**Who needs it and why**
- A maker of six-axis industrial robots needs a flat AC servo motor, with holding brake and absolute encoder, for the wrist.
- The wrist must stay put when power fails and know its angle at once on restart.

**Performance**
- 200 W from a 200 V three-phase drive: 0.637 Nm rated at 3,000 rpm, 1.91 Nm peak, 5,000 rpm top speed.
- Cogging below 2 % of rated torque.
- Holds 0.8 Nm without power; releases on 24 V DC, ±10 %.
- 17 bits per turn over RS-485 on 5 V. Turns are counted on a 3.6 V battery while power is off, and a service battery can be connected before the harness is unplugged.

**Fit in the arm**
- Spigot 70 h7, 3 mm high; four M6 screws on a 90 mm circle, driven from behind.
- Shaft end 14 h6 with an M4 centre thread, ending 8.5 mm in front of the mounting face.
- Pocket 82 mm square and 110 mm deep behind that face. Leads leave through one open side, where their outlets may rise 18 mm.
- At most 2.1 kg.

**Loads, life, environment**
- 245 N across the shaft near its end, 68 N along it.
- Bearings last 15,000 h at rated speed under these loads.
- Up to 40 °C, no fan, IP55 body.

**Volume, cost, maker**
- 20,000 a year.
- Middle price: cost counts, but a failed wrist stops a production line.
- The maker is a motor factory with machining, pressing, moulding, winding, potting and electronics assembly. Its suppliers cover castings, extrusions, forgings, powder metal, sheet, rubber, magnets, bearings and cables.

The designer's answer:

## What 110 mm has to hold

Motor, brake, encoder and two bearings share one short shaft. Rated torque at 3,000 rpm is 0.637 × 314 = 200 W. Three cases set the sizes: peak torque of 1.91 Nm, 245 N near the shaft's end, and a brake that must open on a weak supply when hot.

The M6 screws are driven from behind, so the 80 mm square body needs cut-back corners. Its walls there stay 6.3 mm from each screw's axis, and a 10 mm cap head passes. This leaves a round space of about 75 mm inside.

## Where the length goes

| Choice | Taken | Alternative | Why the alternative loses |
|---|---|---|---|
| Rotor | 36 mm stator bore, 17 mm core | 24 mm bore | Torque goes with diameter squared: the core grows to 17 × (36/24)² = 38 mm and the motor to about 120 mm |
| Brake | Disc with two friction faces | One face | 0.35 × 65 N × 21.6 mm = 0.49 Nm, short of 0.8 |
| Body round the stator | Extruded frame between castings | Cast pot | 1° of draft over 31 mm costs 0.5 mm a side, where the wall is only 2.5 mm |
| Angle sensor | Optical disc | Magnetic chip on the axis | The brake coil's stray field, less than 30 mm away, changes whenever the brake opens |

From the mounting face rearward come the front bearing, stator, middle plate, brake, rear bearing and encoder. The rear face lies at 98.5 mm.

## Torque from a 17 mm core

Rated torque needs a shear stress in the air gap of 0.637 / (2π × 0.01775² × 0.017) = 19 kPa. That is a lot without a fan, so the winding is potted to lead its heat into the frame.

Twelve separate teeth each carry one coil of 84 turns. Coils on single teeth have short ends, only 4.5 mm beyond the core, and separate teeth are easy to wind. With about 0.9 T in the gap, a 5.6 mm tooth carries 0.9 × 9.4 / 5.6 = 1.5 T.

Eight magnets 2.8 mm thick sit on a steel yoke under a glass-fibre band, with 0.5 mm of air outside it. Their crowns have a 9.5 mm radius, so they thin toward their edges and soften the cogging.

I estimate 0.36 Nm/A: 1.8 A rated, about 6 A at peak when hot. At 5,000 rpm the winding generates 0.36 × 524 / √3 = 109 V between lines, which leaves the 200 V drive room.

The frame is shrunk 0.06 mm over the core. Aluminium outgrows steel, so the grip is gone after a rise of 0.06 / (72 × 11.4 × 10⁻⁶) = 73 K. A 2 mm key then takes the torque.

## A shaft held at one end

The 14 mm shaft end calls for a 15 mm bearing seat, hence a 6002 in front. A retainer clamps its outer ring; a collar and a circlip hold the inner one. The 6001 at the rear floats under a 40 N wave washer, so heat can lengthen the body.

The load lies 14.5 mm in front of the first bearing's middle, and the bearings are 66.1 mm apart. The front one carries 245 × 80.6 / 66.1 = 299 N, or about 370 N equivalent with the axial loads. Life is (5,600 / 370)³ million turns, about 19,000 h at 3,000 rpm.

Bending at the front bearing is 245 N × 14.5 mm = 3.6 Nm, about 11 MPa in a 15 mm shaft. Even four times that, at the circlip's groove, is far below C45's fatigue limit of about 250 MPa. Strength doesn't set the diameter.

## A brake that must hold, open and let go

Six springs of 2.8 N/mm, compressed 3.9 mm, give 65 N. Two faces hold 2 × 0.35 × 65 × 0.0216 = 0.98 Nm.

The armature moves 0.2 mm. The lining may wear until the gap is 0.4 mm; the springs then push 62 N. I estimate a coil pull of 68 N there, at 100 °C and 21.6 V, which is a thin margin, gone at about 115 °C. A stronger coil or a lower wear limit has to be worked out before release.

The inner pole is set back 0.05 mm. Without that gap, remanence could hold the armature after the current is cut.

## Reading one micrometre

At the 20 mm track radius, one step of 17 bits is 2π × 20 / 131,072 = 0.96 µm. The disc is therefore centred on the turning shaft before it is bonded. The board has 2.8 mm holes round 2.2 mm screws, so it can be moved to the best signal. A selected shim sets the 0.3 mm gap between disc and grating.

A ring magnet on the same hub is meant for the battery-powered turn counter, which needs only coarse angles.

## Keeping water out, bringing wires through

Each of the four body joints has a spigot with a 1 mm O-ring, squeezed by a fifth. A lip seal runs on the shaft, and each retainer screw has its own O-ring.

Four phase and earth wires and two brake wires leave through one slot in the middle plate, each gripped by a silicone seal. The phases plug into a header on the stator, so the plate and its lead are wired at the bench and need no soldering to the winding. The encoder cable has its own outlet on the cover, a tie against pull, and a service loop. Two extra battery terminals, in parallel with the normal supply, take the service battery.

## Pieces and processes at 20,000 a year

| Pieces | Material | Process and what it asks |
|---|---|---|
| Flange, middle plate, brake housing, encoder cover | aluminium A380 | Die-cast; draft, 0.5 mm of stock on turned faces, cored lobes in all but the thin middle plate |
| Stator frame | aluminium 6063-T6 | Extruded, sawn, bored; one constant section |
| Laminations | electrical steel M400-50A | Stamped and stacked in the die |
| Shaft | steel C45 | Turned, flats milled, bearing seats ground; undercuts at ground shoulders |
| Rotor yoke, brake body, brake hub | sintered steel | Pressed along the axis; no side undercuts |
| Retainer, armature, end plate | steel DC01 | Stamped; brake faces ground |
| Friction disc | phenolic compound | Hot pressed, rim faced |
| Tooth insulators, lead outlets | PBT-GF30 V0 | Injection moulded; thin walls, draft |
| Encoder base | PPS-GF40 | Injection moulded; wide screw pilots |
| Encoder hub | aluminium 6061-T6 | Turned |
| Boards | FR4 | Etched and populated |
| Slot seal; gaskets; insulating sheet and label | silicone; foam; PET | Pressed in a mould; die-cut |

The brake springs are coiled from spring steel wire. Bearings, magnets, shaft seal, O-rings, plugs, code disc and optical parts are bought.

## Building it from the front

1. Seal, shaft with front bearing, and retainer go into the flange; then the magnets on their yoke.
2. The finished stator is lowered over the rotor while a centre holds the shaft's tail against the magnets' side pull.
3. The middle plate follows with the brake body and lead, then the rest of the brake and the rear bearing.
4. The brake housing closes the stack. Four M3 × 70 screws draw everything to the flange, with 6 mm of thread.
5. The encoder is fitted and aligned, then covered. Four screws later give access to it without opening the motor.

## Check against the brief

- **Rated and peak torque, speed:** voltage is sufficient by calculation; torque and heating to be tested. With cold copper, winding and brake lose 3 × 1.8² × 1.8 + 8 = 25.5 W. Through 0.038 m² of surface at 10 W/m²K, that alone means a 67 K rise, so the flange must carry heat into the arm. The buyer has yet to say how much the arm can take.
- **Cogging below 2 %:** estimated at 1 %; to be tested.
- **Holding 0.8 Nm:** 0.98 Nm by calculation, 0.94 Nm when worn; friction to be tested.
- **Release at 24 V ±10 %:** not shown; to be tested, hot and worn, once coil or wear limit is changed.
- **17 bits, RS-485, turn count, service battery:** disc, battery leads and terminals are provided; the board's turn counter, magnetic sensor and RS-485 driver aren't in the model yet. Accuracy to be tested. A disc 3 µm off centre already costs three steps.
- **Flange, M6 access, shaft end:** met; spigot 69.98 × 3 mm, holes on 90 mm, 6.3 mm of room for heads of 5 mm radius, 14 mm shaft ending at 8.5 mm.
- **Pocket:** met; 80.3 of 82 mm over the flange's pads, 98.5 of 110 mm deep.
- **Outlets within 18 mm:** met; 15.8 mm over the power lead's bush.
- **Mass:** met; 1.9 of 2.1 kg.
- **Shaft loads and 15,000 h:** met for fatigue by calculation, about 19,000 h; the grease's life in the hot motor is still to be calculated.
- **IP55 at 40 °C:** to be tested.
- **Middle price:** not costed.

Weak spots that stay open:
- The frame's sockets leave about 1 mm of wall at the cut-back corners; its stress under the shaft load must be checked.
- The tie screws' head seats leave 0.7 mm to the housing's side, from which the casting's tolerance must still be taken.
- The closed brake lets the shaft turn about 0.7° each way: 0.1 mm of play at the splines and 0.1 mm at the armature's notches. Whether the wrist may give that much is a question for the buyer.

design.py (build123d, millimetres) builds the pieces and their assembly, and ends with product, the parts list, where each made piece names the folder of its shop programs. Its other words: bodies: what moves as one, the first standing still; joins: how the copies of a body hold; joints: a tree, each at 0 in the pose drawn; after: joints that move first; stops: copies that meet at the end of a range; springs: their two ends; cables: drawn only; order: each copy with the way it comes from, and how far; show: about six seconds of the product at work; part_of: the larger machine; in_place: wound, tied or threaded where it sits; yearly: how many are made in a year; spec: the ratings, loads, sizes and flows of such a product; drives: what moves each axis. Part 1 of 3:

FILE: design.py
"""Flat 200 W AC servo motor with holding brake and absolute encoder, for the wrist of a robot.

Pieces round the shaft are built with z along it, toward the stub, and y up.
Stations (Z_...) are measured from the mounting face.
"""
import math

from build123d import *


# ---- Body
SIDE = 80
HALF = SIDE / 2
RELIEF, RELIEF_R, EDGE_R = 25.5, 6, 2  # the corners are cut back for the mounting screws
Z_FRAME, Z_PLATE, Z_HOUSING, Z_COVER, Z_END = -11.5, -42.5, -48, -79.5, -98.5
FRAME_L = Z_FRAME - Z_PLATE
PLATE_T = Z_PLATE - Z_HOUSING
HOUSING_L = Z_HOUSING - Z_COVER
COVER_L = Z_COVER - Z_END
STOCK = 0.5  # on the machined faces of the castings
LEAD_IN = 0.5
WALL = 2.5
RIB_W, RIB_COUNT, RIB_FILLET = 2, 6, 0.8
BORE_D = 75  # H7, at all four joints of the body
REGISTER_D, REGISTER_ID, REGISTER_L = 74.96, 70, 4
ORING_ID, ORING_CORD = 73, 1
GROOVE_D, GROOVE_W, GROOVE_AT = 73.4, 1.3, 1.2  # squeezes the O-ring by a fifth
TIE_PCD, TIE_ANGLE, COVER_SCREW_ANGLE = 83, 60, 30
TIE_L, TIE_SINK_D, TIE_SINK = 70, 6, 7.5  # the head has more room than the shank; a wider seat would leave too little of the side wall
TIE_CORE_D = 2.7  # tip of the cored hole, which is drilled to size in line with the seat
LOBE_CORE_D, LOBE_CORE_L, CAST_CLEAR = 4.7, 14.5, 3.5  # cored holes keep the lobes from freezing thick
DOWEL_D, DOWEL_L, DOWEL_REACH, DOWEL_PLAY, DOWEL_ANGLE = 4, 16, 5, 0.1, COVER_SCREW_ANGLE - 90  # ISO 2338; two in the frame clock flange, plate and housing
DOWEL_CORE_D = DOWEL_D + 0.4  # mouth of the cored holes that they enter
FRAME_TIE_D = 4.2  # as extruded, with room for the section's stray
M3_CLEAR, M3_CORE, M2_CLEAR, M2_CORE = 3.4, 2.5, 2.3, 1.6
POINT = 1 / math.tan(math.radians(59)) / 2  # height of a 118 degree drill point, per diameter

# ---- Flange: 80 mm servo flange, spigot 70 h7, four M6 on 90
FLANGE_T, FLANGE_R, FLANGE_PARTING, FLANGE_DRAFT = 8, 8, -5.5, 1.5
EAR_BLEND, TIE_CHAMFER = 0.8, 0.3
EDGE_BREAK = 0.3  # on the cut edges that a fitter's hand meets
MOUNT_SINK = 0.9  # cast behind each mounting hole; the drill leaves the edge break of it
PAD_X, PAD_L, PAD_W, PAD_H = 23, 10, 1.5, 0.3  # two low pads stand on its top, at the parting
SPIGOT_D, SPIGOT_H, SPIGOT_CHAMFER = 69.98, 3, 0.8
MOUNT_PCD, MOUNT_D = 90, 7
RECESS_D, RECESS_R, BOSS_D, LAND_D, LAND_H = 50, 1, 34, 30, 0.5
LIP_D, LIP_T = 20, 1
SEAL_OD, SEAL_W = 22, 3
FRONT_BEARING = (15, 32, 9)  # 6002 with C3 clearance
Z_FRONT_BEARING, Z_SEAL_SEAT = -3.5, -1.2  # the circlip turns between these
CLIP_T, CLIP_GROOVE_D, CLIP_GROOVE_W, CLIP_EDGE = 1, 14.3, 1.1, 1.2  # DIN 471 15 x 1; takes a knock on the stub
CLIP_W, CLIP_LUG, CLIP_LUG_W, CLIP_GAP, CLIP_HOLE = 2.2, 3.6, 3.4, 3.3, 1.7
Z_RETAINER = Z_FRONT_BEARING - FRONT_BEARING[2]
HUB_D, HUB_FACE = 38, Z_RETAINER + 0.2  # the retainer bears on the bearing first
RETAINER_PCD, RETAINER_ANGLE, RETAINER_SCREW_L = 42, 90, 16
RETAINER_D, RETAINER_ID, RETAINER_T, RETAINER_HOLE = 50, 28, 3, 3.2
PEG_D, PEG_H, PEG_ANGLE = 3, 1.5, 30  # three half-sheared pegs centre and clock the retainer in the flange
SCREW_RING, SCREW_RING_SEAT_D, SCREW_RING_SEAT = (3, 0.6), 4.5, 0.48  # an O-ring under each head, squeezed by a fifth

# ---- Stator
TEETH, LAYERS, SHEET_T = 12, 34, 0.5
CORE_L = LAYERS * SHEET_T
Z_CORE = -20.5
CORE_SEAT_D, CORE_BORE = 72, 36  # H6; it leaves the frame 2.5 thick at the corners
CORE_D = CORE_SEAT_D + 0.06  # the frame is shrunk over the core; when it is hot, the key takes the torque
CORE_STOP_D, CORE_STOP_L = 71.2, 2
CORE_KEY_W, CORE_KEY_L, CORE_KEY_ANGLE, CORE_KEY_PLAY = 2, 10, 15, 0.1  # DIN 6885 B, square
TOOTH_W, TIP_W, TIP_Y, NECK_Y, SLOT_Y = 5.6, 7.8, 18.5, 19.6, 31.5
KEY_AT, KEY_R = 34.3, 0.6  # rib and groove between neighbouring segments
DIMPLE_D, DIMPLE_H, DIMPLE_AT = 1.2, 0.25, (22, 32.5)  # lock each sheet to the one before
LINER_T, LINER_L, LINER_PLAY, LINER_DRAFT = 1, 8.3, 0.15, 0.5
PAPER_T, PAPER_FLAP = 0.13, 2
CAP_T, GUIDE_H, REST_H = 0.9, 3.4, 4.8
COIL_BUILD, COIL_GAP, WIRE_D, TURNS = 3.6, 0.3, 0.5, 84
PIN_AT, PIN_D, PIN_KNURL, PIN_L, PIN_FLOOR, PIN_POST = (19.3, 31.65), 0.8, 0.86, 5.5, 1, 1.25  # a coil's finish and start are wrapped round these pins
LINK_BOARD_D, LINK_BOARD_ID, LINK_BOARD_T, PIN_HOLE = 68, 35, 1, 1
Z_LINK_BOARD = Z_CORE - CORE_L - REST_H
Z_LINK_BACK = Z_LINK_BOARD - LINK_BOARD_T
HEADER, HEADER_R, HEADER_ANGLE, HEADER_WALL, HEADER_FLOOR = (5, 13.2, 9), 30.7, 150, 0.7, 2  # takes the plug of the three phases
HEADER_PITCH, HEADER_TAIL_R, HEADER_TAIL_D, HEADER_TAIL_L, CONTACT_H, MATED_H = 4.14, 32.2, 0.8, 1.8, 8, 13

# ---- Rotor
STUB_D, Z_STUB, STUB_CHAMFER = 14, 8.5, 0.6  # 14 h6
STUB_THREAD, STUB_THREAD_L, STUB_CORE, STUB_CORE_L = 4, 8, 3.3, 10.5
COLLAR_D, YOKE_SEAT_D, WAIST_D = 19, 17.03, 16
HUB_SEAT_D, HUB_FLATS, NECK_D, TAIL_D, Z_TAIL = 13.96, 12.5, 11, 7.995, -85
TAIL_THREAD_L, TAIL_CORE_L = 7.5, 9
BEARING_FIT = 0.005  # k5
UNDERCUT_W, UNDERCUT = 1.3, 0.2  # at the ground shoulders
YOKE_D, YOKE_BORE, YOKE_RIB_W, YOKE_RIB_H = 28.9, 17, 1.6, 0.8
POLES, MAGNET_ID, MAGNET_D, MAGNET_ARC, ROTOR_D = 8, 29, 34.6, 38, 35
CROWN_R = 9.5  # the magnets thin toward their edges, which keeps cogging near 1 % of rated torque

# ---- Middle plate
PLATE_DRAFT, PLATE_HOLE_D, BRAKE_PILOT = 1.5, 18, 1
PLATE_WEB = -PLATE_T + WALL  # front face of the web
WINDOW_W, WINDOW_Y, HEADER_PLAY = 14, (17, 34.1), 0.6
WIRE_SLOT_L, WIRE_SLOT_W, WIRE_SLOT_DEPTH = 12, 3, 7
SLOT_SEAL_L, SLOT_SEAL_PRESS, SLOT_SEAL_GRIP, SLOT_SHOULDER = 5, 0.4, 0.1, 0.25
SLOT_PLACES = {"brake +": -4.6, "brake -": -3, "U": -1.25, "V": 0.65, "W": 2.55, "earth": 4.45}  # where the wires lie along the slot
LINING_T, WIRE_WAY = 0.4, 10.6
INSULATION_D, INSULATION_ID, INSULATION_T = 68, 20, 0.25  # between the connection board and the web
SINK_D = 6.72  # ISO 10642 M3
EARTH_R, EARTH_ANGLE, EARTH_BOSS_D, LUG_T, EARTH_WASHER = 33.3, 50, 5.8, 0.8, (3.1, 5.6, 1)

# ---- Brake
BRAKE_D, BRAKE_BORE, BRAKE_L = 60, 18, 14.5
BRAKE_FLAT = HEADER_R - HEADER[0] / 2 - HEADER_PLAY  # lets the header past
COIL_SLOT_ID, COIL_SLOT_D, COIL_SLOT_L, COIL_PLAY, COIL_LEAD_AT, COIL_LEAD_D = 34, 48, 11, 0.3, (-3.4, 20.2), 3.2
BRAKE_PCD, BRAKE_MOUNT_ANGLE, SPACER_ANGLE, BRAKE_THREAD_L, BRAKE_CORE_L = 54, 0, 60, 6.5, 8
SPRING_PCD, SPRING_COUNT, POCKET_D, POCKET_L = 26, 6, 4.3, 10
SPRING_D, SPRING_WIRE, SPRING_COILS, SPRING_FREE = 4, 0.6, 12, 14.1
AIR_GAP = 0.2  # spacers, their seats, armature and disc are sized to 0.02 each; the brake opens up to twice this gap
RESIDUAL_GAP = 0.05  # the inner pole lies so far behind the outer one, so that the armature drops off when the current is cut
SPRING_FITTED = POCKET_L + AIR_GAP
ARMATURE_T, ARMATURE_ID, NOTCH_W = 2.8, 19, 5.2
DISC_D, DISC_RIM_ID, DISC_T, DISC_RELIEF = 48, 38, 3, 0.3  # only its rim rubs
END_PLATE_D, END_PLATE_ID, END_PLATE_T = 62, 36, 2.4
SPACER_D, SPACER_SEAT_D, SPACER_SEAT = 5, 5.1, 1
SPACER_L = SPACER_SEAT + AIR_GAP + ARMATURE_T + DISC_T
SPLINES, SPLINE_ROOT, SPLINE_TIP, SPLINE_W, SPLINE_PLAY, SPLINE_LEAD_IN = 12, 22, 25, 2.4, 0.1, 0.4
BRAKE_HUB_L, SPLINE_L, BRAKE_HUB_NOSE, BRAKE_HUB_PLAY, HUB_CLEAR = 4, 3, 17, 0.06, 0.6
Z_POLES = Z_HOUSING - BRAKE_L
Z_ARMATURE = Z_POLES - AIR_GAP
Z_DISC = Z_ARMATURE - ARMATURE_T
Z_END_PLATE = Z_DISC - DISC_T
Z_BRAKE_HUB = Z_DISC - HUB_CLEAR

# ---- Brake housing
HOUSING_DRAFT, CORE_DRAFT = 0.6, 2
REAR_BEARING = (12, 28, 8)  # 6001 with C3 clearance
Z_REAR_BEARING = Z_BRAKE_HUB - BRAKE_HUB_L
WAVE_D, WAVE_ID, WAVE_T, WAVE_H, WAVE_PRESS = 27.6, 23, 0.3, 1.4, 0.3  # 3.4 high when free, 40 N as fitted
WAVE_SHIM = (20, 27.9, 0.2)  # keeps the washer's crests off the aluminium
Z_WAVE = Z_REAR_BEARING - REAR_BEARING[2]
FLOAT_D, REAR_HUB_D, REAR_HUB_FACE, PILOT_H, REAR_HOLE_D = 28.02, 33, -22.5, 2, 14
BASE_PCD, BASE_ANGLE, BASE_BOSS_L = 59, 90, 7

# ---- Encoder
BASE_ID, BASE_D, BASE_T, BASE_H, BASE_DRAFT, BASE_HOLE = REAR_HUB_D + 0.2, 51, 1.5, 11.5, 1, 2.9
POST_PCD, POST_ANGLE, POST_D, POST_HOLE, POST_HOLE_L = 52.4, 30, 4.8, 1.95, 7.5  # a wide pilot for the board's screws, as glass-filled PPS is brittle
TRACK_R, LED_D, LED_L, LED_AT = 20, 4.7, 4.5, -2.4  # the light passes the disc at TRACK_R
LED_PITCH, LED_PIN_D, LED_PIN_BEND = 2.54, 0.45, 1.3  # TO-46; its pins are bent outward, and back past the disc into the board
CHANNEL_W, CHANNEL_FLOOR, LED_SOCKET_H = 3.4, 0.8, 5.5
CODE_DISC_D, CODE_DISC_ID, CODE_DISC_T, Z_CODE_DISC = 46, 14, 1, -87
DISC_PLAY = 0.2  # room to centre its tracks on the turning shaft before it is bonded
Z_ENCODER_HUB, ENCODER_HUB_D, ENCODER_FLANGE_D, ENCODER_FLANGE_T, ENCODER_WEB = -79.7, 12, 20, 1.5, 1.7
SHIM = (3.1, 6, 0.5)  # chosen from 0.1 to 1, to set the gap of 0.3 between disc and grating
RING_MAGNET, MAGNET_RIM = (6, 12, 2), 0.8
ENCODER_BOARD_D, ENCODER_BOARD_FLAT, ENCODER_BOARD_T = 58, 25, 1.2
BOARD_HOLE = 2.8  # lets the board move 0.3 each way, to bring the grating over the tracks
Z_ENCODER_BOARD = Z_COVER - BASE_H
ARRAY, GRATING = (7, 7, 1.6), (5.5, 6, 1.1)
SOCKET_SIZE, SOCKET_PITCH = (9.25, 4.2, 3.4), 1.25  # PicoBlade, six ways, entered from the side
SOCKET_ANGLE, LOOP_R = 210, 31.2  # it lies on the board's back; the lead's slack lies round the base, a third of a turn
LED_PADS, LED_HOLE = [(26.6, side * LED_PITCH / 2) for side in (1, -1)], 0.8

# ---- Encoder cover
COVER_DRAFT, COVER_EDGE_R, COVER_WALL = 1, 1.5, 2.2
SEAT_Z, SEAT_X, SEAT_Y, SEAT_R = -12, 16.5, 31, 4  # the pockets of its four screws
COVER_SCREW_L, COVER_LEAD_L = 30, 10.5  # the thread begins this deep in the brake housing

# ---- Lead outlets: z up from the gasket, x toward the stub
OUTLET_WALL, OUTLET_DRAFT = 1.5, 1
GASKET_T, GASKET_FITTED, STOP_D = 1.5, 1, 4  # closed-cell foam, squeezed by a third when the stops under the screws sit on the metal
BUSH_GRIP = 0.4  # a bush's bore is so much under its cable, which squeezes it by a seventh
OUTLET_THREAD_L, OUTLET_CORE_L = 4.4, 5
Z_POWER_OUTLET, POWER_FRONT, POWER_BACK, POWER_W, POWER_H = -41, 7.8, -11, 21, 4.3
TURRET_D, TURRET_H, HOOD_END, HOOD_W, HOOD_RISE = 14.8, 13.8, -15.5, 11, 2.5
POWER_SCREW_X, POWER_SCREW_Y, EAR_T, EAR_R = Z_PLATE - PLATE_T / 2 - Z_POWER_OUTLET, 9, 1.2, 2.3
POWER_FEET, FOOT_D, FOOT_HOLE = [(4.2, 6.9), (4.2, -6.9), (-11.8, 0)], 2, 3  # stand on the metal through the gasket, so that the outlet can't rock
SLEEVE_D, POWER_BUSH_D, POWER_BUSH_COLLAR = 8.5, 10.8, 11.8
Z_ENCODER_OUTLET, ENCODER_OUTLET, ENCODER_SCREW_Y = -87.2, (12.8, 22, 6), 8.3
ENCODER_CABLE_D, ENCODER_BUSH_D, ENCODER_BUSH_COLLAR, CABLE_HOLE_D = 6, 8.4, 9.4, 6.5
LEAD_TIE_AT, JACKET_END = 8.8, 10.4  # below the encoder outlet's seat
LABEL_L, LABEL_H, LABEL_T, LABEL_R, Z_LABEL = 20.5, 34, 0.1, 1.5, -27.5

# ---- Plugs
PITCH, PLUG_BODY_L, PLUG_L, SILO_W = 4.14, 12, 23.7, 3.7  # soft-shell plugs of 4.14 mm pitch
SIGNAL_PLUG, BACKUP_PLUG, TAG = (14, 7.5, 21), (9, 6.5, 16), (9, 7, 0.2)
TERMINAL_D, TERMINAL_L, MARKER_D, MARKER_L, BAND_L = 4.2, 24, 4, 14, 7.5
PHASE_D, BRAKE_WIRE_D, SIGNAL_D, DRAIN_D = 1.4, 1.1, 1, 0.8


def polar(radius, angle):
    return radius * math.cos(math.radians(angle)), radius * math.sin(math.radians(angle))


def circle_of(pcd, count, angle):
    return [polar(pcd / 2, angle + 360 * k / count) for k in range(count)]


def turned(points, angle):
    """Corners (x, y) or (x, y, radius), turned about the origin."""
    c, s = polar(1, angle)
    return [(x * c - y * s, x * s + y * c, *radius) for x, y, *radius in points]


def both_sides(points):
    """Corners of the right half, followed by their mirror images."""
    return points + [(-x, *rest) for x, *rest in reversed(points) if x]


def slope(angle):
    return math.tan(math.radians(angle))


def figure(corners, plane=Plane.XY):
    """A sketch through corners (x, y), rounded where a radius follows."""
    ring = [c[:2] for c in corners]
    if sum(a[0] * b[1] - a[1] * b[0] for a, b in zip(ring, ring[1:] + ring[:1])) < 0:
        ring.reverse()
    with BuildSketch(plane) as sketch:
        Polygon(*ring, align=None)
        for x, y, radius in (c for c in corners if len(c) == 3):
            fillet(sketch.vertices().sort_by_distance((x, y, 0))[0], radius)
    return sketch.sketch


def section(corners):
    """Half section (radius, z), to be revolved."""
    return figure(corners, Plane.XZ)


def level(z):
    return Plane.XY.offset(z)


def drafted(sketch, amount, angle):
    """A level sketch drawn up or down by amount, its sides leaning in by angle."""
    start = Plane((0, 0, sketch.bounding_box().min.Z), z_dir=(0, 0, math.copysign(1, amount)))
    with BuildPart() as prism:
        extrude(sketch, amount)
        draft(prism.faces().filter_by(Plane.XY, reverse=True), start, angle)
    return prism.part


def blind_hole(d, depth, core, core_depth):
    """Half section of a tapped blind hole that goes down from z = 0."""
    return [(0, 0), (d / 2, 0), (d / 2, -depth), (core / 2, -depth), (core / 2, -core_depth), (0, -core_depth - POINT * core)]


def tapped(*sizes):
    with BuildPart() as hole:
        revolve(section(blind_hole(*sizes)), Axis.Z)
    return hole.part


def core_pins(places, z, length, root, tip):
    """Tapered pins, from z upward, or downward if the length is negative."""
    with BuildPart() as pins:
        with Locations(*[Location((x, y, z), (180 * (length < 0), 0, 0)) for x, y in places]):
            Cone(root / 2, tip / 2, abs(length), align=(Align.CENTER, Align.CENTER, Align.MIN))
    return pins.part


def half_shear(places, d, height, sheet):
    """Pegs on the top of a sheet that lies on z = 0, with their pits below."""
    for z, mode in ((sheet, Mode.ADD), (0, Mode.SUBTRACT)):
        with Locations(*[(x, y, z) for x, y in places]):
            Cylinder(d / 2, height, align=(Align.CENTER, Align.CENTER, Align.MIN), mode=mode)


def register(z, way):
    """The turned spigot of a body joint, from its shoulder at z to its end, with the O-ring's groove."""
    r, g = REGISTER_D / 2, GROOVE_D / 2
    steps = [(r, 0), (r, GROOVE_AT), (g, GROOVE_AT), (g, GROOVE_AT + GROOVE_W), (r, GROOVE_AT + GROOVE_W), (r, REGISTER_L - LEAD_IN), (r - LEAD_IN, REGISTER_L)]
    return [(radius, z + way * along) for radius, along in steps]


def register_cut(z, way, inner=REGISTER_ID / 2 - 1):
    return section([(SIDE, z), *register(z, way), (inner, z + way * REGISTER_L), (inner, z + way * 6), (SIDE, z + way * 6)])


def register_ring(z, way):
    """The same spigot as cast."""
    end, r = z + way * (REGISTER_L + STOCK), REGISTER_D / 2 + STOCK
    return [(r + 0.2, z + way * STOCK), (r, end), (REGISTER_ID / 2, end)]


BODY_SECTION = [c for k in range(4) for c in turned([(HALF, RELIEF, EDGE_R), (RELIEF, RELIEF, RELIEF_R), (RELIEF, HALF, EDGE_R)], 90 * k)]
TIES = circle_of(TIE_PCD, 4, TIE_ANGLE)
COVER_SCREWS = circle_of(TIE_PCD, 4, COVER_SCREW_ANGLE)
DOWEL = polar(TIE_PCD / 2, DOWEL_ANGLE)  # in line with one of the cover's screws
CORED_LOBES = [place for place in COVER_SCREWS if math.dist(place, DOWEL) > DOWEL_D]
MOUNTS = circle_of(MOUNT_PCD, 4, 45)
PEGS = circle_of(RETAINER_PCD, 3, PEG_ANGLE)
RETAINER_SCREWS = circle_of(RETAINER_PCD, 3, RETAINER_ANGLE)
BRAKE_MOUNTS = circle_of(BRAKE_PCD, 3, BRAKE_MOUNT_ANGLE)
SPACERS = circle_of(BRAKE_PCD, 3, SPACER_ANGLE)
SPRINGS = circle_of(SPRING_PCD, SPRING_COUNT, 0)
BASE_SCREWS = circle_of(BASE_PCD, 3, BASE_ANGLE)
POSTS = circle_of(POST_PCD, 3, POST_ANGLE)
EARTH = polar(EARTH_R, EARTH_ANGLE)
TOOTH_ANGLES = [360 / TEETH * (k + 0.5) for k in range(TEETH)]
# the female half of a body joint, from its mouth at z = 0
SOCKET = [(BORE_D / 2 + LEAD_IN, 0), (BORE_D / 2, -LEAD_IN), (BORE_D / 2, -REGISTER_L - 0.5), (BORE_D / 2 - 1.2, -REGISTER_L - 1.7)]


# ================================================================ housings

FLANGE_FRONT = [(SPIGOT_D / 2 - SPIGOT_CHAMFER, SPIGOT_H), (SPIGOT_D / 2, SPIGOT_H - SPIGOT_CHAMFER), (SPIGOT_D / 2, 0)]
FLANGE_BORE = [
    (FRONT_BEARING[1] / 2 + LEAD_IN, HUB_FACE), (FRONT_BEARING[1] / 2, HUB_FACE + LEAD_IN), (FRONT_BEARING[1] / 2, Z_FRONT_BEARING),
    (RETAINER_ID / 2, Z_FRONT_BEARING), (RETAINER_ID / 2, Z_SEAL_SEAT - LEAD_IN), (RETAINER_ID / 2 - LEAD_IN, Z_SEAL_SEAT),
    (SEAL_OD / 2 + LEAD_IN, Z_SEAL_SEAT), (SEAL_OD / 2, Z_SEAL_SEAT + LEAD_IN),
    (SEAL_OD / 2, SPIGOT_H - LIP_T), (LIP_D / 2, SPIGOT_H - LIP_T), (LIP_D / 2, SPIGOT_H + 1)]
FLANGE_RECESS = [(RECESS_D / 2, SPIGOT_H + 1), (RECESS_D / 2, 0, RECESS_R), (BOSS_D / 2, 0, RECESS_R), (BOSS_D / 2, SPIGOT_H - LAND_H), (LAND_D / 2, SPIGOT_H - LAND_H), (LAND_D / 2, SPIGOT_H + 1)]
# (diameter, z, whether it is an outside one)
FLANGE_RIMS = [(RECESS_D, SPIGOT_H, False), (BOSS_D, SPIGOT_H - LAND_H, True), (LAND_D, SPIGOT_H, True), (LIP_D, SPIGOT_H, False)]
MOUNT_WAIST = MOUNT_D + 2 * (EDGE_BREAK - MOUNT_SINK)


def flange_casting():
    top, back, hub = SPIGOT_H + STOCK, Z_FRAME - STOCK, HUB_FACE - STOCK
    with BuildSketch(level(FLANGE_PARTING)) as plate:
        RectangleRounded(SIDE, SIDE, FLANGE_R)
    with BuildPart() as casting:
        add(drafted(plate.sketch, STOCK - FLANGE_PARTING, FLANGE_DRAFT))
        add(drafted(plate.sketch, -FLANGE_T - FLANGE_PARTING, FLANGE_DRAFT))
        fillet(casting.faces().sort_by(Axis.Z)[0].edges(), EAR_BLEND)
        add(drafted(figure(BODY_SECTION, level(FLANGE_PARTING)), back - FLANGE_PARTING, FLANGE_DRAFT))
        with BuildSketch(level(FLANGE_PARTING)):
            with Locations((-PAD_X, HALF + PAD_H), (PAD_X, HALF + PAD_H)):
                Rectangle(PAD_L, WALL, align=(Align.CENTER, Align.MAX))
        extrude(amount=PAD_W, taper=FLANGE_DRAFT)
        # spigot, register and bearing hub
        revolve(section([(0, top), (BOSS_D / 2 + 0.3, top), (BOSS_D / 2 + 0.6, STOCK, 0.8), (RECESS_D / 2 - 0.7, STOCK, 0.8), (RECESS_D / 2 - 0.4, top),
                         (SPIGOT_D / 2 + STOCK, top), (SPIGOT_D / 2 + STOCK + 0.2, 0), (0, 0)]), Axis.Z)
        revolve(section([*register_ring(Z_FRAME, -1), (REGISTER_ID / 2 - 1, back)]), Axis.Z)
        revolve(section([(0, back), (HUB_D / 2 + 1, back), (HUB_D / 2, hub), (0, hub)]), Axis.Z)
        # the hollow between hub and rim
        revolve(section([(REGISTER_ID / 2, Z_FRAME - REGISTER_L - STOCK), (REGISTER_ID / 2 - 0.6, -4, 1.5), (32, 0, 1.5), (28, 0, 1.5), (26.5, -WALL, 1),
                         (HUB_D / 2 + 0.6, -WALL, 1), (HUB_D / 2, hub), (HUB_D / 2, -17)]), Axis.Z, mode=Mode.SUBTRACT)
        # ribs, and bosses for the retainer's screws and pegs
        with BuildSketch(level(0)):
            with PolarLocations(27, RIB_COUNT, RETAINER_ANGLE):
                Rectangle(18, RIB_W + 0.8)
        extrude(amount=-9, taper=2.5)
        fillet(casting.edges(Select.NEW), RIB_FILLET)
        with Locations(*[(x, y, hub) for x, y in RETAINER_SCREWS + PEGS]):
            Cone(3.1, 3.7, -hub - 1, align=(Align.CENTER, Align.CENTER, Align.MIN))
        add(core_pins(PEGS, hub, -WALL - hub, PEG_D + 0.25, PEG_D - 0.3), mode=Mode.SUBTRACT)
        # cored bores
        revolve(section([(0, hub), (FRONT_BEARING[1] / 2 - 0.3, hub), (FRONT_BEARING[1] / 2 - 0.75, Z_FRONT_BEARING - STOCK, 0.8), (RETAINER_ID / 2 - 0.5, Z_FRONT_BEARING - STOCK),
                         (RETAINER_ID / 2 - 0.65, Z_SEAL_SEAT - STOCK, 0.8), (SEAL_OD / 2 - 0.4, Z_SEAL_SEAT - STOCK),
                         (SEAL_OD / 2 - 0.75, SPIGOT_H - LIP_T - STOCK), (LIP_D / 2 - 0.4, SPIGOT_H - LIP_T - STOCK), (LIP_D / 2 - 0.6, top), (0, top)]), Axis.Z, mode=Mode.SUBTRACT)
        add(core_pins(MOUNTS, STOCK, MOUNT_SINK - FLANGE_T - STOCK, MOUNT_D - 0.5, MOUNT_WAIST), mode=Mode.SUBTRACT)
        add(core_pins(MOUNTS, -FLANGE_T, MOUNT_SINK, MOUNT_D + 2 * EDGE_BREAK, MOUNT_WAIST), mode=Mode.SUBTRACT)
        # cored lobes
        add(core_pins(TIES, back, -FLANGE_T - back, LOBE_CORE_D, LOBE_CORE_D - 0.5), mode=Mode.SUBTRACT)
        add(core_pins(TIES, -FLANGE_T, FLANGE_T + STOCK, M3_CORE + 0.15, M3_CORE), mode=Mode.SUBTRACT)
        add(core_pins(CORED_LOBES, back, -WALL - back, LOBE_CORE_D + 0.3, LOBE_CORE_D - 0.5), mode=Mode.SUBTRACT)
        add(core_pins([DOWEL], back, -WALL - back, DOWEL_CORE_D, DOWEL_CORE_D - 0.5), mode=Mode.SUBTRACT)
    return casting.part


def make_flange():
    with BuildPart() as flange:
        add(flange_casting())
        revolve(section([(0, SPIGOT_H), *FLANGE_FRONT, (SIDE, 0), (SIDE, 5), (0, 5)]), Axis.Z, mode=Mode.SUBTRACT)
        revolve(section(FLANGE_RECESS), Axis.Z, mode=Mode.SUBTRACT)
        revolve(register_cut(Z_FRAME, -1), Axis.Z, mode=Mode.SUBTRACT)
        revolve(section([(0, -17), (26, -17), (26, HUB_FACE), *FLANGE_BORE, (0, SPIGOT_H + 1)]), Axis.Z, mode=Mode.SUBTRACT)
        face = flange.faces().filter_by_position(Axis.Z, -0.01, 0.01).filter_by(Plane.XY).sort_by(SortBy.AREA)[-1]
        rims = [edge for edge in flange.edges().filter_by(GeomType.CIRCLE) for d, z, _ in FLANGE_RIMS if math.dist((edge.radius, edge.arc_center.Z), (d / 2, z)) < 0.01]
        chamfer([*face.outer_wire().edges(), *rims], EDGE_BREAK)
        with Locations(*MOUNTS):
            CounterSinkHole(MOUNT_D / 2, MOUNT_D / 2 + EDGE_BREAK, FLANGE_T + 0.1, 90)
        with Locations(*RETAINER_SCREWS):
            Hole(RETAINER_HOLE / 2)
            Hole(SCREW_RING_SEAT_D / 2, SCREW_RING_SEAT)
        with Locations(*TIES):
            CounterSinkHole(1.5, 1.5 + TIE_CHAMFER, None, 90)
    return flange.part


CORE_STOP = Z_CORE - Z_FRAME
CORE_END, SOCKET_L = CORE_STOP - CORE_L, REGISTER_L + 0.5
FRAME_BORE = [(BORE_D / 2 + LEAD_IN, -FRAME_L), (BORE_D / 2, LEAD_IN - FRAME_L), (BORE_D / 2, SOCKET_L - FRAME_L), (CORE_SEAT_D / 2 + LEAD_IN, SOCKET_L - FRAME_L),
              (CORE_SEAT_D / 2, CORE_END), (CORE_SEAT_D / 2, CORE_STOP), (CORE_STOP_D / 2, CORE_STOP), (CORE_STOP_D / 2, CORE_STOP + CORE_STOP_L),
              (BORE_D / 2, -SOCKET_L), (BORE_D / 2, -LEAD_IN), (BORE_D / 2 + LEAD_IN, 0)]
# how deep the dowels sit in its front and its rear; the rear one passes through the middle plate
DOWEL_SEATS = (DOWEL_L - DOWEL_REACH, DOWEL_L - DOWEL_REACH - PLATE_T)


def keyway():
    with BuildSketch() as way:
        with PolarLocations(CORE_SEAT_D / 2 + CORE_KEY_W / 2 + CORE_KEY_PLAY, 1, CORE_KEY_ANGLE):
            RectangleRounded(2 * CORE_KEY_W, CORE_KEY_W + 2 * CORE_KEY_PLAY, 0.3, align=(Align.MAX, Align.CENTER))
    return way.sketch


def make_stator_frame():
    # its sockets are skimmed true again once the core is in
    with BuildPart() as frame:
        extrude(figure(BODY_SECTION), -FRAME_L)
        revolve(section([(0, -FRAME_L), *FRAME_BORE, (0, 0)]), Axis.Z, mode=Mode.SUBTRACT)
        extrude(keyway(), -FRAME_L, mode=Mode.SUBTRACT)
        with Locations(*TIES):
            Hole(FRAME_TIE_D / 2)
        for end, depth in zip((Location(DOWEL), Location((*DOWEL, -FRAME_L), (180, 0, 0))), DOWEL_SEATS):
            with Locations(end):
                add(tapped(DOWEL_D, depth, DOWEL_D - 0.2, depth + 0.2), mode=Mode.SUBTRACT)
    return frame.part


PLATE_BORE = [(BRAKE_D / 2 + 0.33, -PLATE_T - BRAKE_PILOT), (BRAKE_D / 2 + 0.03, -PLATE_T - BRAKE_PILOT + 0.3), (BRAKE_D / 2 + 0.03, -PLATE_T), (PLATE_HOLE_D / 2, -PLATE_T), (PLATE_HOLE_D / 2, PLATE_WEB)]
POWER_HOLES = [(side * POWER_SCREW_Y, HALF, -PLATE_T / 2) for side in (-1, 1)]

HEADER_WINDOW = turned(both_sides([(HEADER[1] / 2 + HEADER_PLAY, HEADER_R + side * (HEADER[0] / 2 + HEADER_PLAY), 1.8) for side in (-1, 1)]), HEADER_ANGLE - 90)


def plate_casting():
    back, floor = -PLATE_T - STOCK, -PLATE_T - BRAKE_PILOT
    with BuildPart() as casting:
        add(drafted(figure(BODY_SECTION, level(PLATE_WEB)), STOCK - PLATE_WEB, PLATE_DRAFT))
        add(drafted(figure(BODY_SECTION, level(PLATE_WEB)), back - PLATE_WEB, PLATE_DRAFT))
        revolve(section([*register_ring(0, 1), (REGISTER_ID / 2 - 1, STOCK)]), Axis.Z)
        revolve(section([*register_ring(-PLATE_T, -1), (REGISTER_ID / 2 - 0.35, floor, 0.8),
                         (BRAKE_D / 2 - 0.3, floor), (BRAKE_D / 2 - 0.5, back)]), Axis.Z)
        revolve(section([(0, REGISTER_L + STOCK), (REGISTER_ID / 2, REGISTER_L + STOCK), (REGISTER_ID / 2 - 0.18, PLATE_WEB), (PLATE_HOLE_D / 2 - 0.7, PLATE_WEB),
                         (PLATE_HOLE_D / 2 - 0.4, back), (0, back)]), Axis.Z, mode=Mode.SUBTRACT)
        with Locations((*EARTH, floor)):  # boss of the earth screw
            Cone(EARTH_BOSS_D / 2 - 0.1, EARTH_BOSS_D / 2, REGISTER_L + STOCK - BRAKE_PILOT, align=(Align.CENTER, Align.CENTER, Align.MAX))
        # windows for the wires, and for the stator's header
        low, high = WINDOW_Y
        add(drafted(figure(both_sides([(WINDOW_W / 2, low, 2), (WINDOW_W / 2, high, 2.5)]), level(floor - 1)), PLATE_WEB - floor + 1, 4), mode=Mode.SUBTRACT)
        add(drafted(figure(HEADER_WINDOW, level(floor - 1)), PLATE_WEB - floor + 1, 2), mode=Mode.SUBTRACT)
    return casting.part


def make_middle_plate():
    with BuildPart() as plate:
        add(plate_casting())
        revolve(register_cut(0, 1), Axis.Z, mode=Mode.SUBTRACT)
        revolve(register_cut(-PLATE_T, -1, BRAKE_D / 2), Axis.Z, mode=Mode.SUBTRACT)
        revolve(section([(0, -PLATE_T - BRAKE_PILOT), *PLATE_BORE, (0, PLATE_WEB)]), Axis.Z, mode=Mode.SUBTRACT)
        with Locations(*TIES):
            Hole(M3_CLEAR / 2)
        with Locations(*[(x, y, PLATE_WEB) for x, y in BRAKE_MOUNTS]):
            CounterSinkHole(M3_CLEAR / 2, SINK_D / 2, None, 90)
        with Locations(EARTH):
            Hole(1.5)
        with Locations(DOWEL):
            Hole((DOWEL_D + DOWEL_PLAY) / 2)
        for less, depth in ((0, SLOT_SEAL_L), (2 * SLOT_SHOULDER, WIRE_SLOT_DEPTH)):  # the wires' way out, with a shoulder for its seal
            with BuildSketch(Plane((0, HALF, -PLATE_T / 2), (1, 0, 0), (0, 1, 0))):
                SlotOverall(WIRE_SLOT_L - less, WIRE_SLOT_W - less)
            extrude(amount=-depth, mode=Mode.SUBTRACT)
        with Locations(*[Location(hole, (-90, 0, 0)) for hole in POWER_HOLES]):
            add(tapped(2, OUTLET_THREAD_L, M2_CORE, OUTLET_CORE_L), mode=Mode.SUBTRACT)
    return plate.part


WAVE_SEAT = Z_WAVE - WAVE_H - WAVE_SHIM[2] - Z_HOUSING
HOUSING_BORE = [(FLOAT_D / 2 + LEAD_IN, REAR_HUB_FACE), (FLOAT_D / 2, REAR_HUB_FACE - LEAD_IN), (FLOAT_D / 2, WAVE_SEAT), (REAR_HOLE_D / 2, WAVE_SEAT), (REAR_HOLE_D / 2, -HOUSING_L - PILOT_H - 1)]
ENCODER_SEAT_D = REGISTER_ID - 1


def housing_casting():
    back, floor, mouth = -HOUSING_L - STOCK, WALL - HOUSING_L, BORE_D / 2 - STOCK
    pilot, hub = -HOUSING_L - PILOT_H - STOCK, REAR_HUB_FACE + STOCK
    with BuildPart() as casting:
        add(drafted(figure(BODY_SECTION, level(STOCK)), back - STOCK, HOUSING_DRAFT))
        revolve(section([*register_ring(-HOUSING_L, -1), (ENCODER_SEAT_D / 2 - 0.1, back)]), Axis.Z)
        revolve(section([(0, back), (REAR_HUB_D / 2 + 0.6, back), (REAR_HUB_D / 2 + 0.4, pilot), (0, pilot)]), Axis.Z)
        # room for the brake, round the bearing's hub
        revolve(section([(0, STOCK), (mouth, STOCK), (mouth - (STOCK - floor) * slope(CORE_DRAFT), floor, 1.5), (REAR_HUB_D / 2 + 0.5, floor, 1), (REAR_HUB_D / 2, hub),
                         (FLOAT_D / 2 - 0.3, hub), (FLOAT_D / 2 - 0.85, WAVE_SEAT + STOCK, 0.8), (REAR_HOLE_D / 2 - 0.4, WAVE_SEAT + STOCK),
                         (REAR_HOLE_D / 2 - 0.7, pilot), (0, pilot)]), Axis.Z, mode=Mode.SUBTRACT)
        # ribs, and bosses for the encoder's screws
        with BuildSketch(level(floor)):
            with PolarLocations(26.5, RIB_COUNT, BASE_ANGLE):
                Rectangle(21.6, RIB_W + 0.3)
        extrude(amount=4, taper=4)
        fillet(casting.edges(Select.NEW), RIB_FILLET)
        with Locations(*[(x, y, floor) for x, y in BASE_SCREWS]):
            Cone(3, 2.7, BASE_BOSS_L - WALL, align=(Align.CENTER, Align.CENTER, Align.MIN))
        # cored lobes
        add(core_pins(TIES, STOCK, back - STOCK, LOBE_CORE_D, TIE_CORE_D), mode=Mode.SUBTRACT)
        add(core_pins(CORED_LOBES, STOCK, -LOBE_CORE_L - STOCK, LOBE_CORE_D, LOBE_CORE_D - 0.8), mode=Mode.SUBTRACT)
        add(core_pins([DOWEL], STOCK, -LOBE_CORE_L - STOCK, DOWEL_CORE_D, DOWEL_CORE_D - 0.8), mode=Mode.SUBTRACT)
        add(core_pins(COVER_SCREWS, back, COVER_LEAD_L + STOCK, CAST_CLEAR + 0.6, CAST_CLEAR), mode=Mode.SUBTRACT)
    return casting.part


def make_brake_housing():
    back = -HOUSING_L
    with BuildPart() as housing:
        add(housing_casting())
        revolve(section([(0, 1), (SIDE, 1), (SIDE, 0), *SOCKET, (0, SOCKET[-1][1])]), Axis.Z, mode=Mode.SUBTRACT)
        revolve(section([(0, REAR_HUB_FACE + 1), (18, REAR_HUB_FACE + 1), (18, REAR_HUB_FACE), *HOUSING_BORE, (0, HOUSING_BORE[-1][1])]), Axis.Z, mode=Mode.SUBTRACT)
        revolve(register_cut(back, -1), Axis.Z, mode=Mode.SUBTRACT)
        # seat and pilot of the encoder
        revolve(section([(0, back - PILOT_H), (REAR_HUB_D / 2, back - PILOT_H), (REAR_HUB_D / 2, back), (ENCODER_SEAT_D / 2, back), (ENCODER_SEAT_D / 2, back - 6), (0, back - 6)]),
                Axis.Z, mode=Mode.SUBTRACT)
        with Locations(*[Location((x, y, back), (180, 0, 0)) for x, y in TIES]):
            CounterBoreHole(M3_CLEAR / 2, TIE_SINK_D / 2, TIE_SINK)
        with Locations(*COVER_SCREWS):
            Hole(1.5)
        with Locations(*BASE_SCREWS):
            Hole(1.25)
    return housing.part


# the encoder outlet's seat leans with the cover's draft
COVER_TOP = Location((0, HALF - (STOCK + Z_COVER - Z_ENCODER_OUTLET) * slope(COVER_DRAFT), Z_ENCODER_OUTLET - Z_COVER), (-90 - COVER_DRAFT, 0, 0))


def cover_casting():
    floor, mouth = COVER_WALL - COVER_L, BORE_D / 2 - STOCK
    with BuildPart() as casting:
        add(drafted(figure(BODY_SECTION, level(STOCK)), -COVER_L - STOCK, COVER_DRAFT))
        fillet(casting.faces().sort_by(Axis.Z)[0].edges(), COVER_EDGE_R)
        for k in range(4):  # pockets of the screws' heads
            pocket = turned([(-SEAT_X, SEAT_Y, SEAT_R), (-SEAT_X, SIDE), (-HALF, SIDE), (-HALF, SEAT_Y)], 90 * k)
            add(drafted(figure(pocket, level(SEAT_Z)), -COVER_L, -2), mode=Mode.SUBTRACT)
        revolve(section([(0, STOCK), (mouth, STOCK), (mouth - 0.5, SEAT_Z + 4, 2), (34, SEAT_Z + 1.5, 2), (33.6, floor, 1.5), (0, floor)]), Axis.Z, mode=Mode.SUBTRACT)
        for side in (-1, 1):  # bosses for the outlet's screws
            x = side * ENCODER_SCREW_Y
            add(drafted(figure([(x - 3, 32.4, 1.5), (x + 3, 32.4, 1.5), (x + 3, 38), (x - 3, 38)], level(floor)), -REGISTER_L - 0.7 - floor, 2.5))
        # holes of its screws, and cored lobes
        add(core_pins(COVER_SCREWS, STOCK, SEAT_Z - STOCK, CAST_CLEAR + 0.6, CAST_CLEAR), mode=Mode.SUBTRACT)
        add(core_pins(TIES, STOCK, -LOBE_CORE_L - STOCK, LOBE_CORE_D, LOBE_CORE_D - 0.8), mode=Mode.SUBTRACT)
    return casting.part


def make_encoder_cover():
    with BuildPart() as cover:
        add(cover_casting())
        revolve(section([(0, 1), (SIDE, 1), (SIDE, 0), *SOCKET[:3], (0, SOCKET[2][1])]), Axis.Z, mode=Mode.SUBTRACT)
        with Locations(COVER_TOP):
            Hole(CABLE_HOLE_D / 2, 7)
            with Locations((-ENCODER_SCREW_Y, 0), (ENCODER_SCREW_Y, 0)):
                add(tapped(2, OUTLET_THREAD_L, M2_CORE, OUTLET_CORE_L), mode=Mode.SUBTRACT)
    return cover.part


def make_bearing_retainer():
    with BuildPart() as retainer:
        with BuildSketch():
            Circle(RETAINER_D / 2)
            Circle(RETAINER_ID / 2, mode=Mode.SUBTRACT)
        extrude(amount=RETAINER_T)
        with Locations(*RETAINER_SCREWS):
            Hole(1.5)
        half_shear(PEGS, PEG_D, PEG_H, RETAINER_T)
    return retainer.part


# ================================================================ stator

SECTOR = 180 / TEETH
TOOTH = [(TIP_W / 2, TIP_Y), (TOOTH_W / 2, NECK_Y, 0.5), (TOOTH_W / 2, SLOT_Y, 0.3), (SLOT_Y * slope(SECTOR), SLOT_Y)]


def segment_outline():
    """One tooth with its share of the yoke: a rib on the left, a groove on the right, the key's notch in its back."""
    with BuildSketch() as segment:
        add(figure(both_sides([(TIP_W / 2, CORE_BORE / 2 - 1), *TOOTH, (HALF * slope(SECTOR), HALF)])))
        Circle(CORE_D / 2, mode=Mode.INTERSECT)
        Circle(CORE_BORE / 2, mode=Mode.SUBTRACT)
        with Locations(polar(KEY_AT, 90 + SECTOR)):
            Circle(KEY_R)
        with Locations(polar(KEY_AT, 90 - SECTOR)):
            Circle(KEY_R + 0.02, mode=Mode.SUBTRACT)
        with Locations((0, CORE_SEAT_D / 2)):
            RectangleRounded(CORE_KEY_W + 0.04, CORE_KEY_W, 0.2, mode=Mode.SUBTRACT)
    return segment.sketch


DIMPLES = [(0, y) for y in DIMPLE_AT]


def make_lamination():
    with BuildPart() as lamination:
        extrude(segment_outline(), SHEET_T)
        half_shear(DIMPLES, DIMPLE_D, DIMPLE_H, SHEET_T)
    return lamination.part


def make_end_lamination():
    """Pierced in place of the dimples, so that one stack parts from the next."""
    with BuildPart() as lamination:
        extrude(segment_outline(), SHEET_T)
        with Locations(*DIMPLES):
            Hole(DIMPLE_D / 2)
    return lamination.part


LINER_X = TOOTH_W / 2 + LINER_PLAY
COIL_X = LINER_X + LINER_T
COIL_Y = (NECK_Y + LINER_T, SLOT_Y - LINER_PLAY - LINER_T)


def slot_edge(y):
    """How far from the tooth's middle the winding may go at y."""
    return y * slope(SECTOR) - COIL_GAP


PINS = [(0, y) for y in PIN_AT]
INNER_GUIDE = both_sides([(PIN_POST, PIN_AT[0] - PIN_POST, 0.6), (PIN_POST, NECK_Y), (slot_edge(NECK_Y), NECK_Y), (slot_edge(NECK_Y), COIL_Y[0])])
YOKE_PLATE = both_sides([(slot_edge(COIL_Y[1]), COIL_Y[1]), (slot_edge(COIL_Y[1]), SLOT_Y + 0.8), (3, SLOT_Y + 1.8)])
OUTER_GUIDE = both_sides([YOKE_PLATE[0], (YOKE_PLATE[0][0], SLOT_Y), (PIN_POST, SLOT_Y), (PIN_POST, PIN_AT[1] + PIN_POST, 0.6)])
RESTS = [[(side * x, y) for x, y in [(1.5, COIL_Y[1]), (3.2, COIL_Y[1]), (3.2, SLOT_Y), (1.5, SLOT_Y)]] for side in (-1, 1)]


def make_slot_paper():
    """Lies on the iron for the core's whole length, behind the joint of the two insulators; its flap is folded in after winding."""
    t, edge = PAPER_T, SLOT_Y * slope(SECTOR) - 0.05
    flap = (edge - PAPER_FLAP * slope(SECTOR), SLOT_Y - PAPER_FLAP)
    with BuildPart() as paper:
        extrude(figure([*TOOTH[:3], (edge, SLOT_Y), flap, (flap[0] - t, flap[1]), (edge - 1.3 * t, SLOT_Y - t), (TOOTH_W / 2 + t, SLOT_Y - t, 0.3 - t),
                        (TOOTH_W / 2 + t, NECK_Y + 0.4 * t, 0.5 - t), (TIP_W / 2 + 0.7 * t, TIP_Y + 0.7 * t)]), CORE_L / 2, both=True)
    return paper.part


def make_insulator():
    """Caps one end of a tooth (z = 0) and lines half the length of both slots."""
    low, high = COIL_Y
    back = high + LINER_T
    liner = [(LINER_X, NECK_Y), (slot_edge(NECK_Y), NECK_Y), (slot_edge(NECK_Y), low), (COIL_X, low), (COIL_X, high),
             (slot_edge(high), high), (slot_edge(high), back), (LINER_X, back, 0.4)]
    with BuildPart() as insulator:
        for side in (-1, 1):
            add(drafted(figure([(side * x, *rest) for x, *rest in liner]), -LINER_L, LINER_DRAFT))
        # bridge over the tooth
        extrude(figure(both_sides([(COIL_X, 0), (COIL_X - 0.02, CAP_T, 0.6)]), Plane.XZ.offset(-low + 0.5)), low - high - 1)
        # guides with the pins' posts, plate on the yoke, and the two rests of the board
        for outline, height in ((INNER_GUIDE, GUIDE_H), (YOKE_PLATE, CAP_T), (OUTER_GUIDE, GUIDE_H), *[(rest, REST_H) for rest in RESTS]):
            add(drafted(figure(outline), height, LINER_DRAFT))
        with Locations(*[(x, y, GUIDE_H) for x, y in PINS]):
            Hole(PIN_D / 2, GUIDE_H - PIN_FLOOR)
    return insulator.part


def make_terminal_pin():
    """Its knurled foot stands on z = 0."""
    foot = GUIDE_H - PIN_FLOOR
    with BuildPart() as pin:
        revolve(section([(0, 0), (PIN_D / 2 - 0.1, 0), (PIN_KNURL / 2, 0.3), (PIN_KNURL / 2, foot), (PIN_D / 2, foot), (PIN_D / 2, PIN_L - 0.5), (0.2, PIN_L), (0, PIN_L)]), Axis.Z)
    return pin.part


COIL_WINDOW = (2 * COIL_X, CORE_L + 2 * CAP_T, 0.6)


def winding():
    """The coil's outside: it thickens as the slot widens."""
    (low, high), (width, length, radius) = COIL_Y, COIL_WINDOW
    full = (COIL_X + COIL_BUILD + COIL_GAP) / slope(SECTOR)
    with BuildPart() as body:
        for y, build in ((low, slot_edge(low) - COIL_X), (full, COIL_BUILD), (high, COIL_BUILD)):
            with BuildSketch(Plane.XZ.offset(-y)):
                RectangleRounded(width + 2 * build, length + 2 * build, radius + build)
        loft(ruled=True)
    return body.part


def coil_ends():
    """Start and finish, each wrapped twice round its pin."""
    with BuildPart() as ends:
        with Locations(*[(x, y, -(CORE_L + GUIDE_H + REST_H) / 2) for x, y in PINS]):
            Cylinder(PIN_D / 2 + WIRE_D, 2 * WIRE_D)
        with Locations((0, sum(PIN_AT) / 2, -(CORE_L + GUIDE_H + REST_H) / 2)):
            Cylinder(WIRE_D / 2, PIN_AT[1] - PIN_AT[0], rotation=(90, 0, 0))
    return ends.part


def make_stator_coil():
    with BuildPart() as coil:
        add(winding())
        with BuildSketch(Plane.XZ):
            RectangleRounded(*COIL_WINDOW)
        extrude(amount=-HALF, mode=Mode.SUBTRACT)
        add(coil_ends())
        with Locations(*PINS):
            Hole(PIN_D / 2)
    return coil.part


HEADER_WAYS = [(0, k * HEADER_PITCH) for k in (-1, 0, 1)]
HEADER_TAILS = turned([(HEADER_TAIL_R, y) for _, y in HEADER_WAYS], HEADER_ANGLE)

def make_stator_resin():
    """Drawn in under vacuum, it fills the slots and encases the coils' ends; it leads their heat to the frame."""
    high = COIL_Y[1]
    bore, end = CORE_BORE / 2 + 0.7, CORE_L / 2
    front, socket, seat = end + REST_H, BORE_D / 2, CORE_SEAT_D / 2
    ring = [(bore, front - 1), (RETAINER_D / 2, front - 1), (RETAINER_D / 2 + 1, front), (socket, front), (socket, end - CORE_STOP - SOCKET_L), (CORE_STOP_D / 2, end + CORE_STOP_L),
            (CORE_STOP_D / 2, -end), (seat, -end), (seat, -end - 0.8), (REGISTER_ID / 2 - 0.5, -end - 0.8), (REGISTER_ID / 2 - 0.5, -front), (bore, -front)]
    with BuildPart() as tooth:  # what one wound tooth takes up
        extrude(figure(both_sides([(TIP_W / 2, CORE_BORE / 2 - 1), TOOTH[0], (TIP_W / 2, NECK_Y), (COIL_X, NECK_Y), (COIL_X, high), (slot_edge(high), high), (slot_edge(high), SLOT_Y), (0, SLOT_Y)])), end, both=True)
        for outline, height in ((INNER_GUIDE, GUIDE_H), (YOKE_PLATE, CAP_T), (OUTER_GUIDE, GUIDE_H), *[(rest, REST_H) for rest in RESTS]):
            extrude(figure(outline), end + height, both=True)
        add(winding())
        add(coil_ends())
        with Locations(Rot(), Rot(0, 180, 0)):
            add(make_slot_paper())
        with Locations(*[(x, y, -end) for x, y in PINS]):
            Cylinder(PIN_D / 2, REST_H, align=(Align.CENTER, Align.CENTER, Align.MAX))
    with BuildPart() as resin:
        revolve(section(ring), Axis.Z)
        with BuildSketch():  # the closed ring of the core's yoke
            Circle(HALF)
            RegularPolygon(SLOT_Y, TEETH, major_radius=False, mode=Mode.SUBTRACT)
        extrude(amount=end, both=True, mode=Mode.SUBTRACT)
        with PolarLocations(0, TEETH, SECTOR):
            add(tooth.part, mode=Mode.SUBTRACT)
        with Locations(*[(x, y, -front) for x, y in HEADER_TAILS]):
            Cylinder(HEADER_TAIL_D / 2, HEADER_TAIL_L - LINK_BOARD_T, align=(Align.CENTER, Align.CENTER, Align.MIN), mode=Mode.SUBTRACT)
    return resin.part


COIL_PINS = [turned(PINS, angle) for angle in TOOTH_ANGLES]


def make_connection_board():
    with BuildPart() as board:
        with BuildSketch():
            Circle(LINK_BOARD_D / 2)
            Circle(LINK_BOARD_ID / 2, mode=Mode.SUBTRACT)
            with Locations(*[pin for pair in COIL_PINS for pin in pair], *HEADER_TAILS):
                Circle(PIN_HOLE / 2, mode=Mode.SUBTRACT)
        extrude(amount=LINK_BOARD_T)
    return board.part


def plug_outline(grown=0):
    """One corner is cut off, so that it goes in one way only."""
    x, y = HEADER[0] / 2 - HEADER_WALL + grown, HEADER[1] / 2 - HEADER_WALL + grown
    return figure([(x, -y, 0.4), (x, y, 0.4), (1 - x, y), (-x, y - 1), (-x, -y, 0.4)])


def make_header_contact():
    """Cranked outward in the header's floor, so that its tail clears the coils."""
    crank = HEADER_TAIL_R - HEADER_R
    with BuildPart() as contact:
        with BuildLine(Plane.XZ):
            FilletPolyline((crank, HEADER_TAIL_L), (crank, -HEADER_FLOOR / 2), (0, -HEADER_FLOOR / 2), (0, -CONTACT_H), radius=0.6)
        with BuildSketch(level(-CONTACT_H)):
            Circle(HEADER_TAIL_D / 2)
        sweep()
    return contact.part


def make_stator_header():
    """Stands on the board's back (z = 0), with x outward."""
    with BuildPart() as header:
        with BuildSketch():
            RectangleRounded(*HEADER[:2], 1)
        extrude(amount=-HEADER[2])
        extrude(Pos(0, 0, -HEADER_FLOOR) * plug_outline(), -HEADER[2], mode=Mode.SUBTRACT)
        with Locations(*HEADER_WAYS):
            add(make_header_contact(), mode=Mode.SUBTRACT)
    return header.part


def make_stator_plug():
    """Its nose lies on z = 0; it is drawn a little into the header, which it grips by friction."""
    with BuildPart() as plug:
        extrude(plug_outline(0.02), HEADER_FLOOR - MATED_H)
        chamfer(plug.faces().sort_by(Axis.Z)[-1].edges(), 0.3)
        with Locations(*[Location((x, y, HEADER_FLOOR - MATED_H), (180, 0, 0)) for x, y in HEADER_WAYS]):
            CounterBoreHole(HEADER_TAIL_D / 2, PHASE_D / 2, MATED_H - CONTACT_H)
    return plug.part


# ================================================================ rotor

FRONT_SEAT_D, REAR_SEAT_D = FRONT_BEARING[0] + BEARING_FIT, REAR_BEARING[0] + BEARING_FIT
Z_CLIP_FLANK = Z_FRONT_BEARING + CLIP_T
Z_FRONT_SEAT, Z_YOKE_END, Z_HUB_SEAT_END, Z_REAR_SEAT_END = Z_CLIP_FLANK + CLIP_EDGE + 0.9, Z_CORE - CORE_L - 0.5, Z_REAR_BEARING + 0.2, Z_WAVE - 0.5
Z_NECK_END = Z_REAR_SEAT_END - 0.6
# each half of the shaft from its end to the collar: (diameter, z)
SHAFT_FRONT = [(STUB_D - 2 * STUB_CHAMFER, Z_STUB), (STUB_D, Z_STUB - STUB_CHAMFER), (STUB_D, Z_FRONT_SEAT), (FRONT_SEAT_D, Z_CLIP_FLANK + CLIP_EDGE),
               (FRONT_SEAT_D, Z_RETAINER), (COLLAR_D - 0.6, Z_RETAINER), (COLLAR_D, Z_RETAINER - 0.3)]
SHAFT_REAR = [(TAIL_D - 0.6, Z_TAIL), (TAIL_D, Z_TAIL + 0.3), (TAIL_D, Z_NECK_END), (NECK_D, Z_NECK_END),
              (REAR_SEAT_D, Z_REAR_SEAT_END), (REAR_SEAT_D, Z_HUB_SEAT_END), (HUB_SEAT_D - 0.6, Z_HUB_SEAT_END),
              (HUB_SEAT_D, Z_HUB_SEAT_END + 0.3), (HUB_SEAT_D, Z_BRAKE_HUB), (WAIST_D, Z_BRAKE_HUB), (WAIST_D, Z_YOKE_END - 1.5), (YOKE_SEAT_D, Z_YOKE_END),
              (YOKE_SEAT_D, Z_CORE), (COLLAR_D - 0.6, Z_CORE), (COLLAR_D, Z_CORE + 0.3)]
# (diameter of the seat, z of the undercut's rear side)
UNDERCUTS = [(FRONT_SEAT_D, Z_RETAINER), (YOKE_SEAT_D, Z_CORE - UNDERCUT_W), (HUB_SEAT_D, Z_BRAKE_HUB - UNDERCUT_W), (REAR_SEAT_D, Z_HUB_SEAT_END - UNDERCUT_W)]
STUB_SINK_D, TAIL_SINK_D = 4.6, 3.8  # the centres that the shaft is ground between


def make_shaft():
    with BuildPart() as shaft:
        revolve(section([(0, Z_STUB), *[(d / 2, z) for d, z in SHAFT_FRONT + SHAFT_REAR[::-1]], (0, Z_TAIL)]), Axis.Z)
        for d, z in UNDERCUTS:
            revolve(section([(d / 2 - UNDERCUT, z), (d / 2 + 1, z), (d / 2 + 1, z + UNDERCUT_W), (d / 2 - UNDERCUT, z + UNDERCUT_W)]), Axis.Z, mode=Mode.SUBTRACT)
        with Locations((0, 0, Z_CLIP_FLANK - CLIP_GROOVE_W)):  # groove of the circlip
            add(tube(CLIP_GROOVE_D, COLLAR_D, CLIP_GROOVE_W), mode=Mode.SUBTRACT)
        with BuildSketch(level(Z_BRAKE_HUB)):  # flats that drive the brake's hub
            with GridLocations(HUB_FLATS + 4, 0, 2, 1):
                Rectangle(4, WAIST_D)
        extrude(amount=-BRAKE_HUB_L, mode=Mode.SUBTRACT)
        with Locations((0, 0, Z_STUB)):
            add(tapped(STUB_THREAD, STUB_THREAD_L, STUB_CORE, STUB_CORE_L), mode=Mode.SUBTRACT)
            CounterSinkHole(1, STUB_SINK_D / 2, 3, 60)
        with Locations(Location((0, 0, Z_TAIL), (180, 0, 0))):
            add(tapped(3, TAIL_THREAD_L, M3_CORE, TAIL_CORE_L), mode=Mode.SUBTRACT)
            CounterSinkHole(1, TAIL_SINK_D / 2, 3, 60)
    return shaft.part


def yoke_outline():
    with BuildSketch() as outline:
        Circle(YOKE_D / 2)
        with PolarLocations(YOKE_D / 2, POLES, 180 / POLES):  # ribs that space the magnets
            RectangleRounded(2 * YOKE_RIB_H, YOKE_RIB_W, 0.3)
    return outline.sketch


def make_rotor_yoke():
    with BuildPart() as yoke:
        extrude(yoke_outline(), CORE_L)
        Hole(YOKE_BORE / 2)
    return yoke.part


def magnet_outline():
    with BuildSketch() as outline:
        with Locations((MAGNET_D / 2 - CROWN_R, 0)):
            Circle(CROWN_R)
        add(figure([(0, 0), polar(HALF, -MAGNET_ARC / 2), polar(HALF, MAGNET_ARC / 2)]), mode=Mode.INTERSECT)
        Circle(MAGNET_ID / 2, mode=Mode.SUBTRACT)
    return outline.sketch
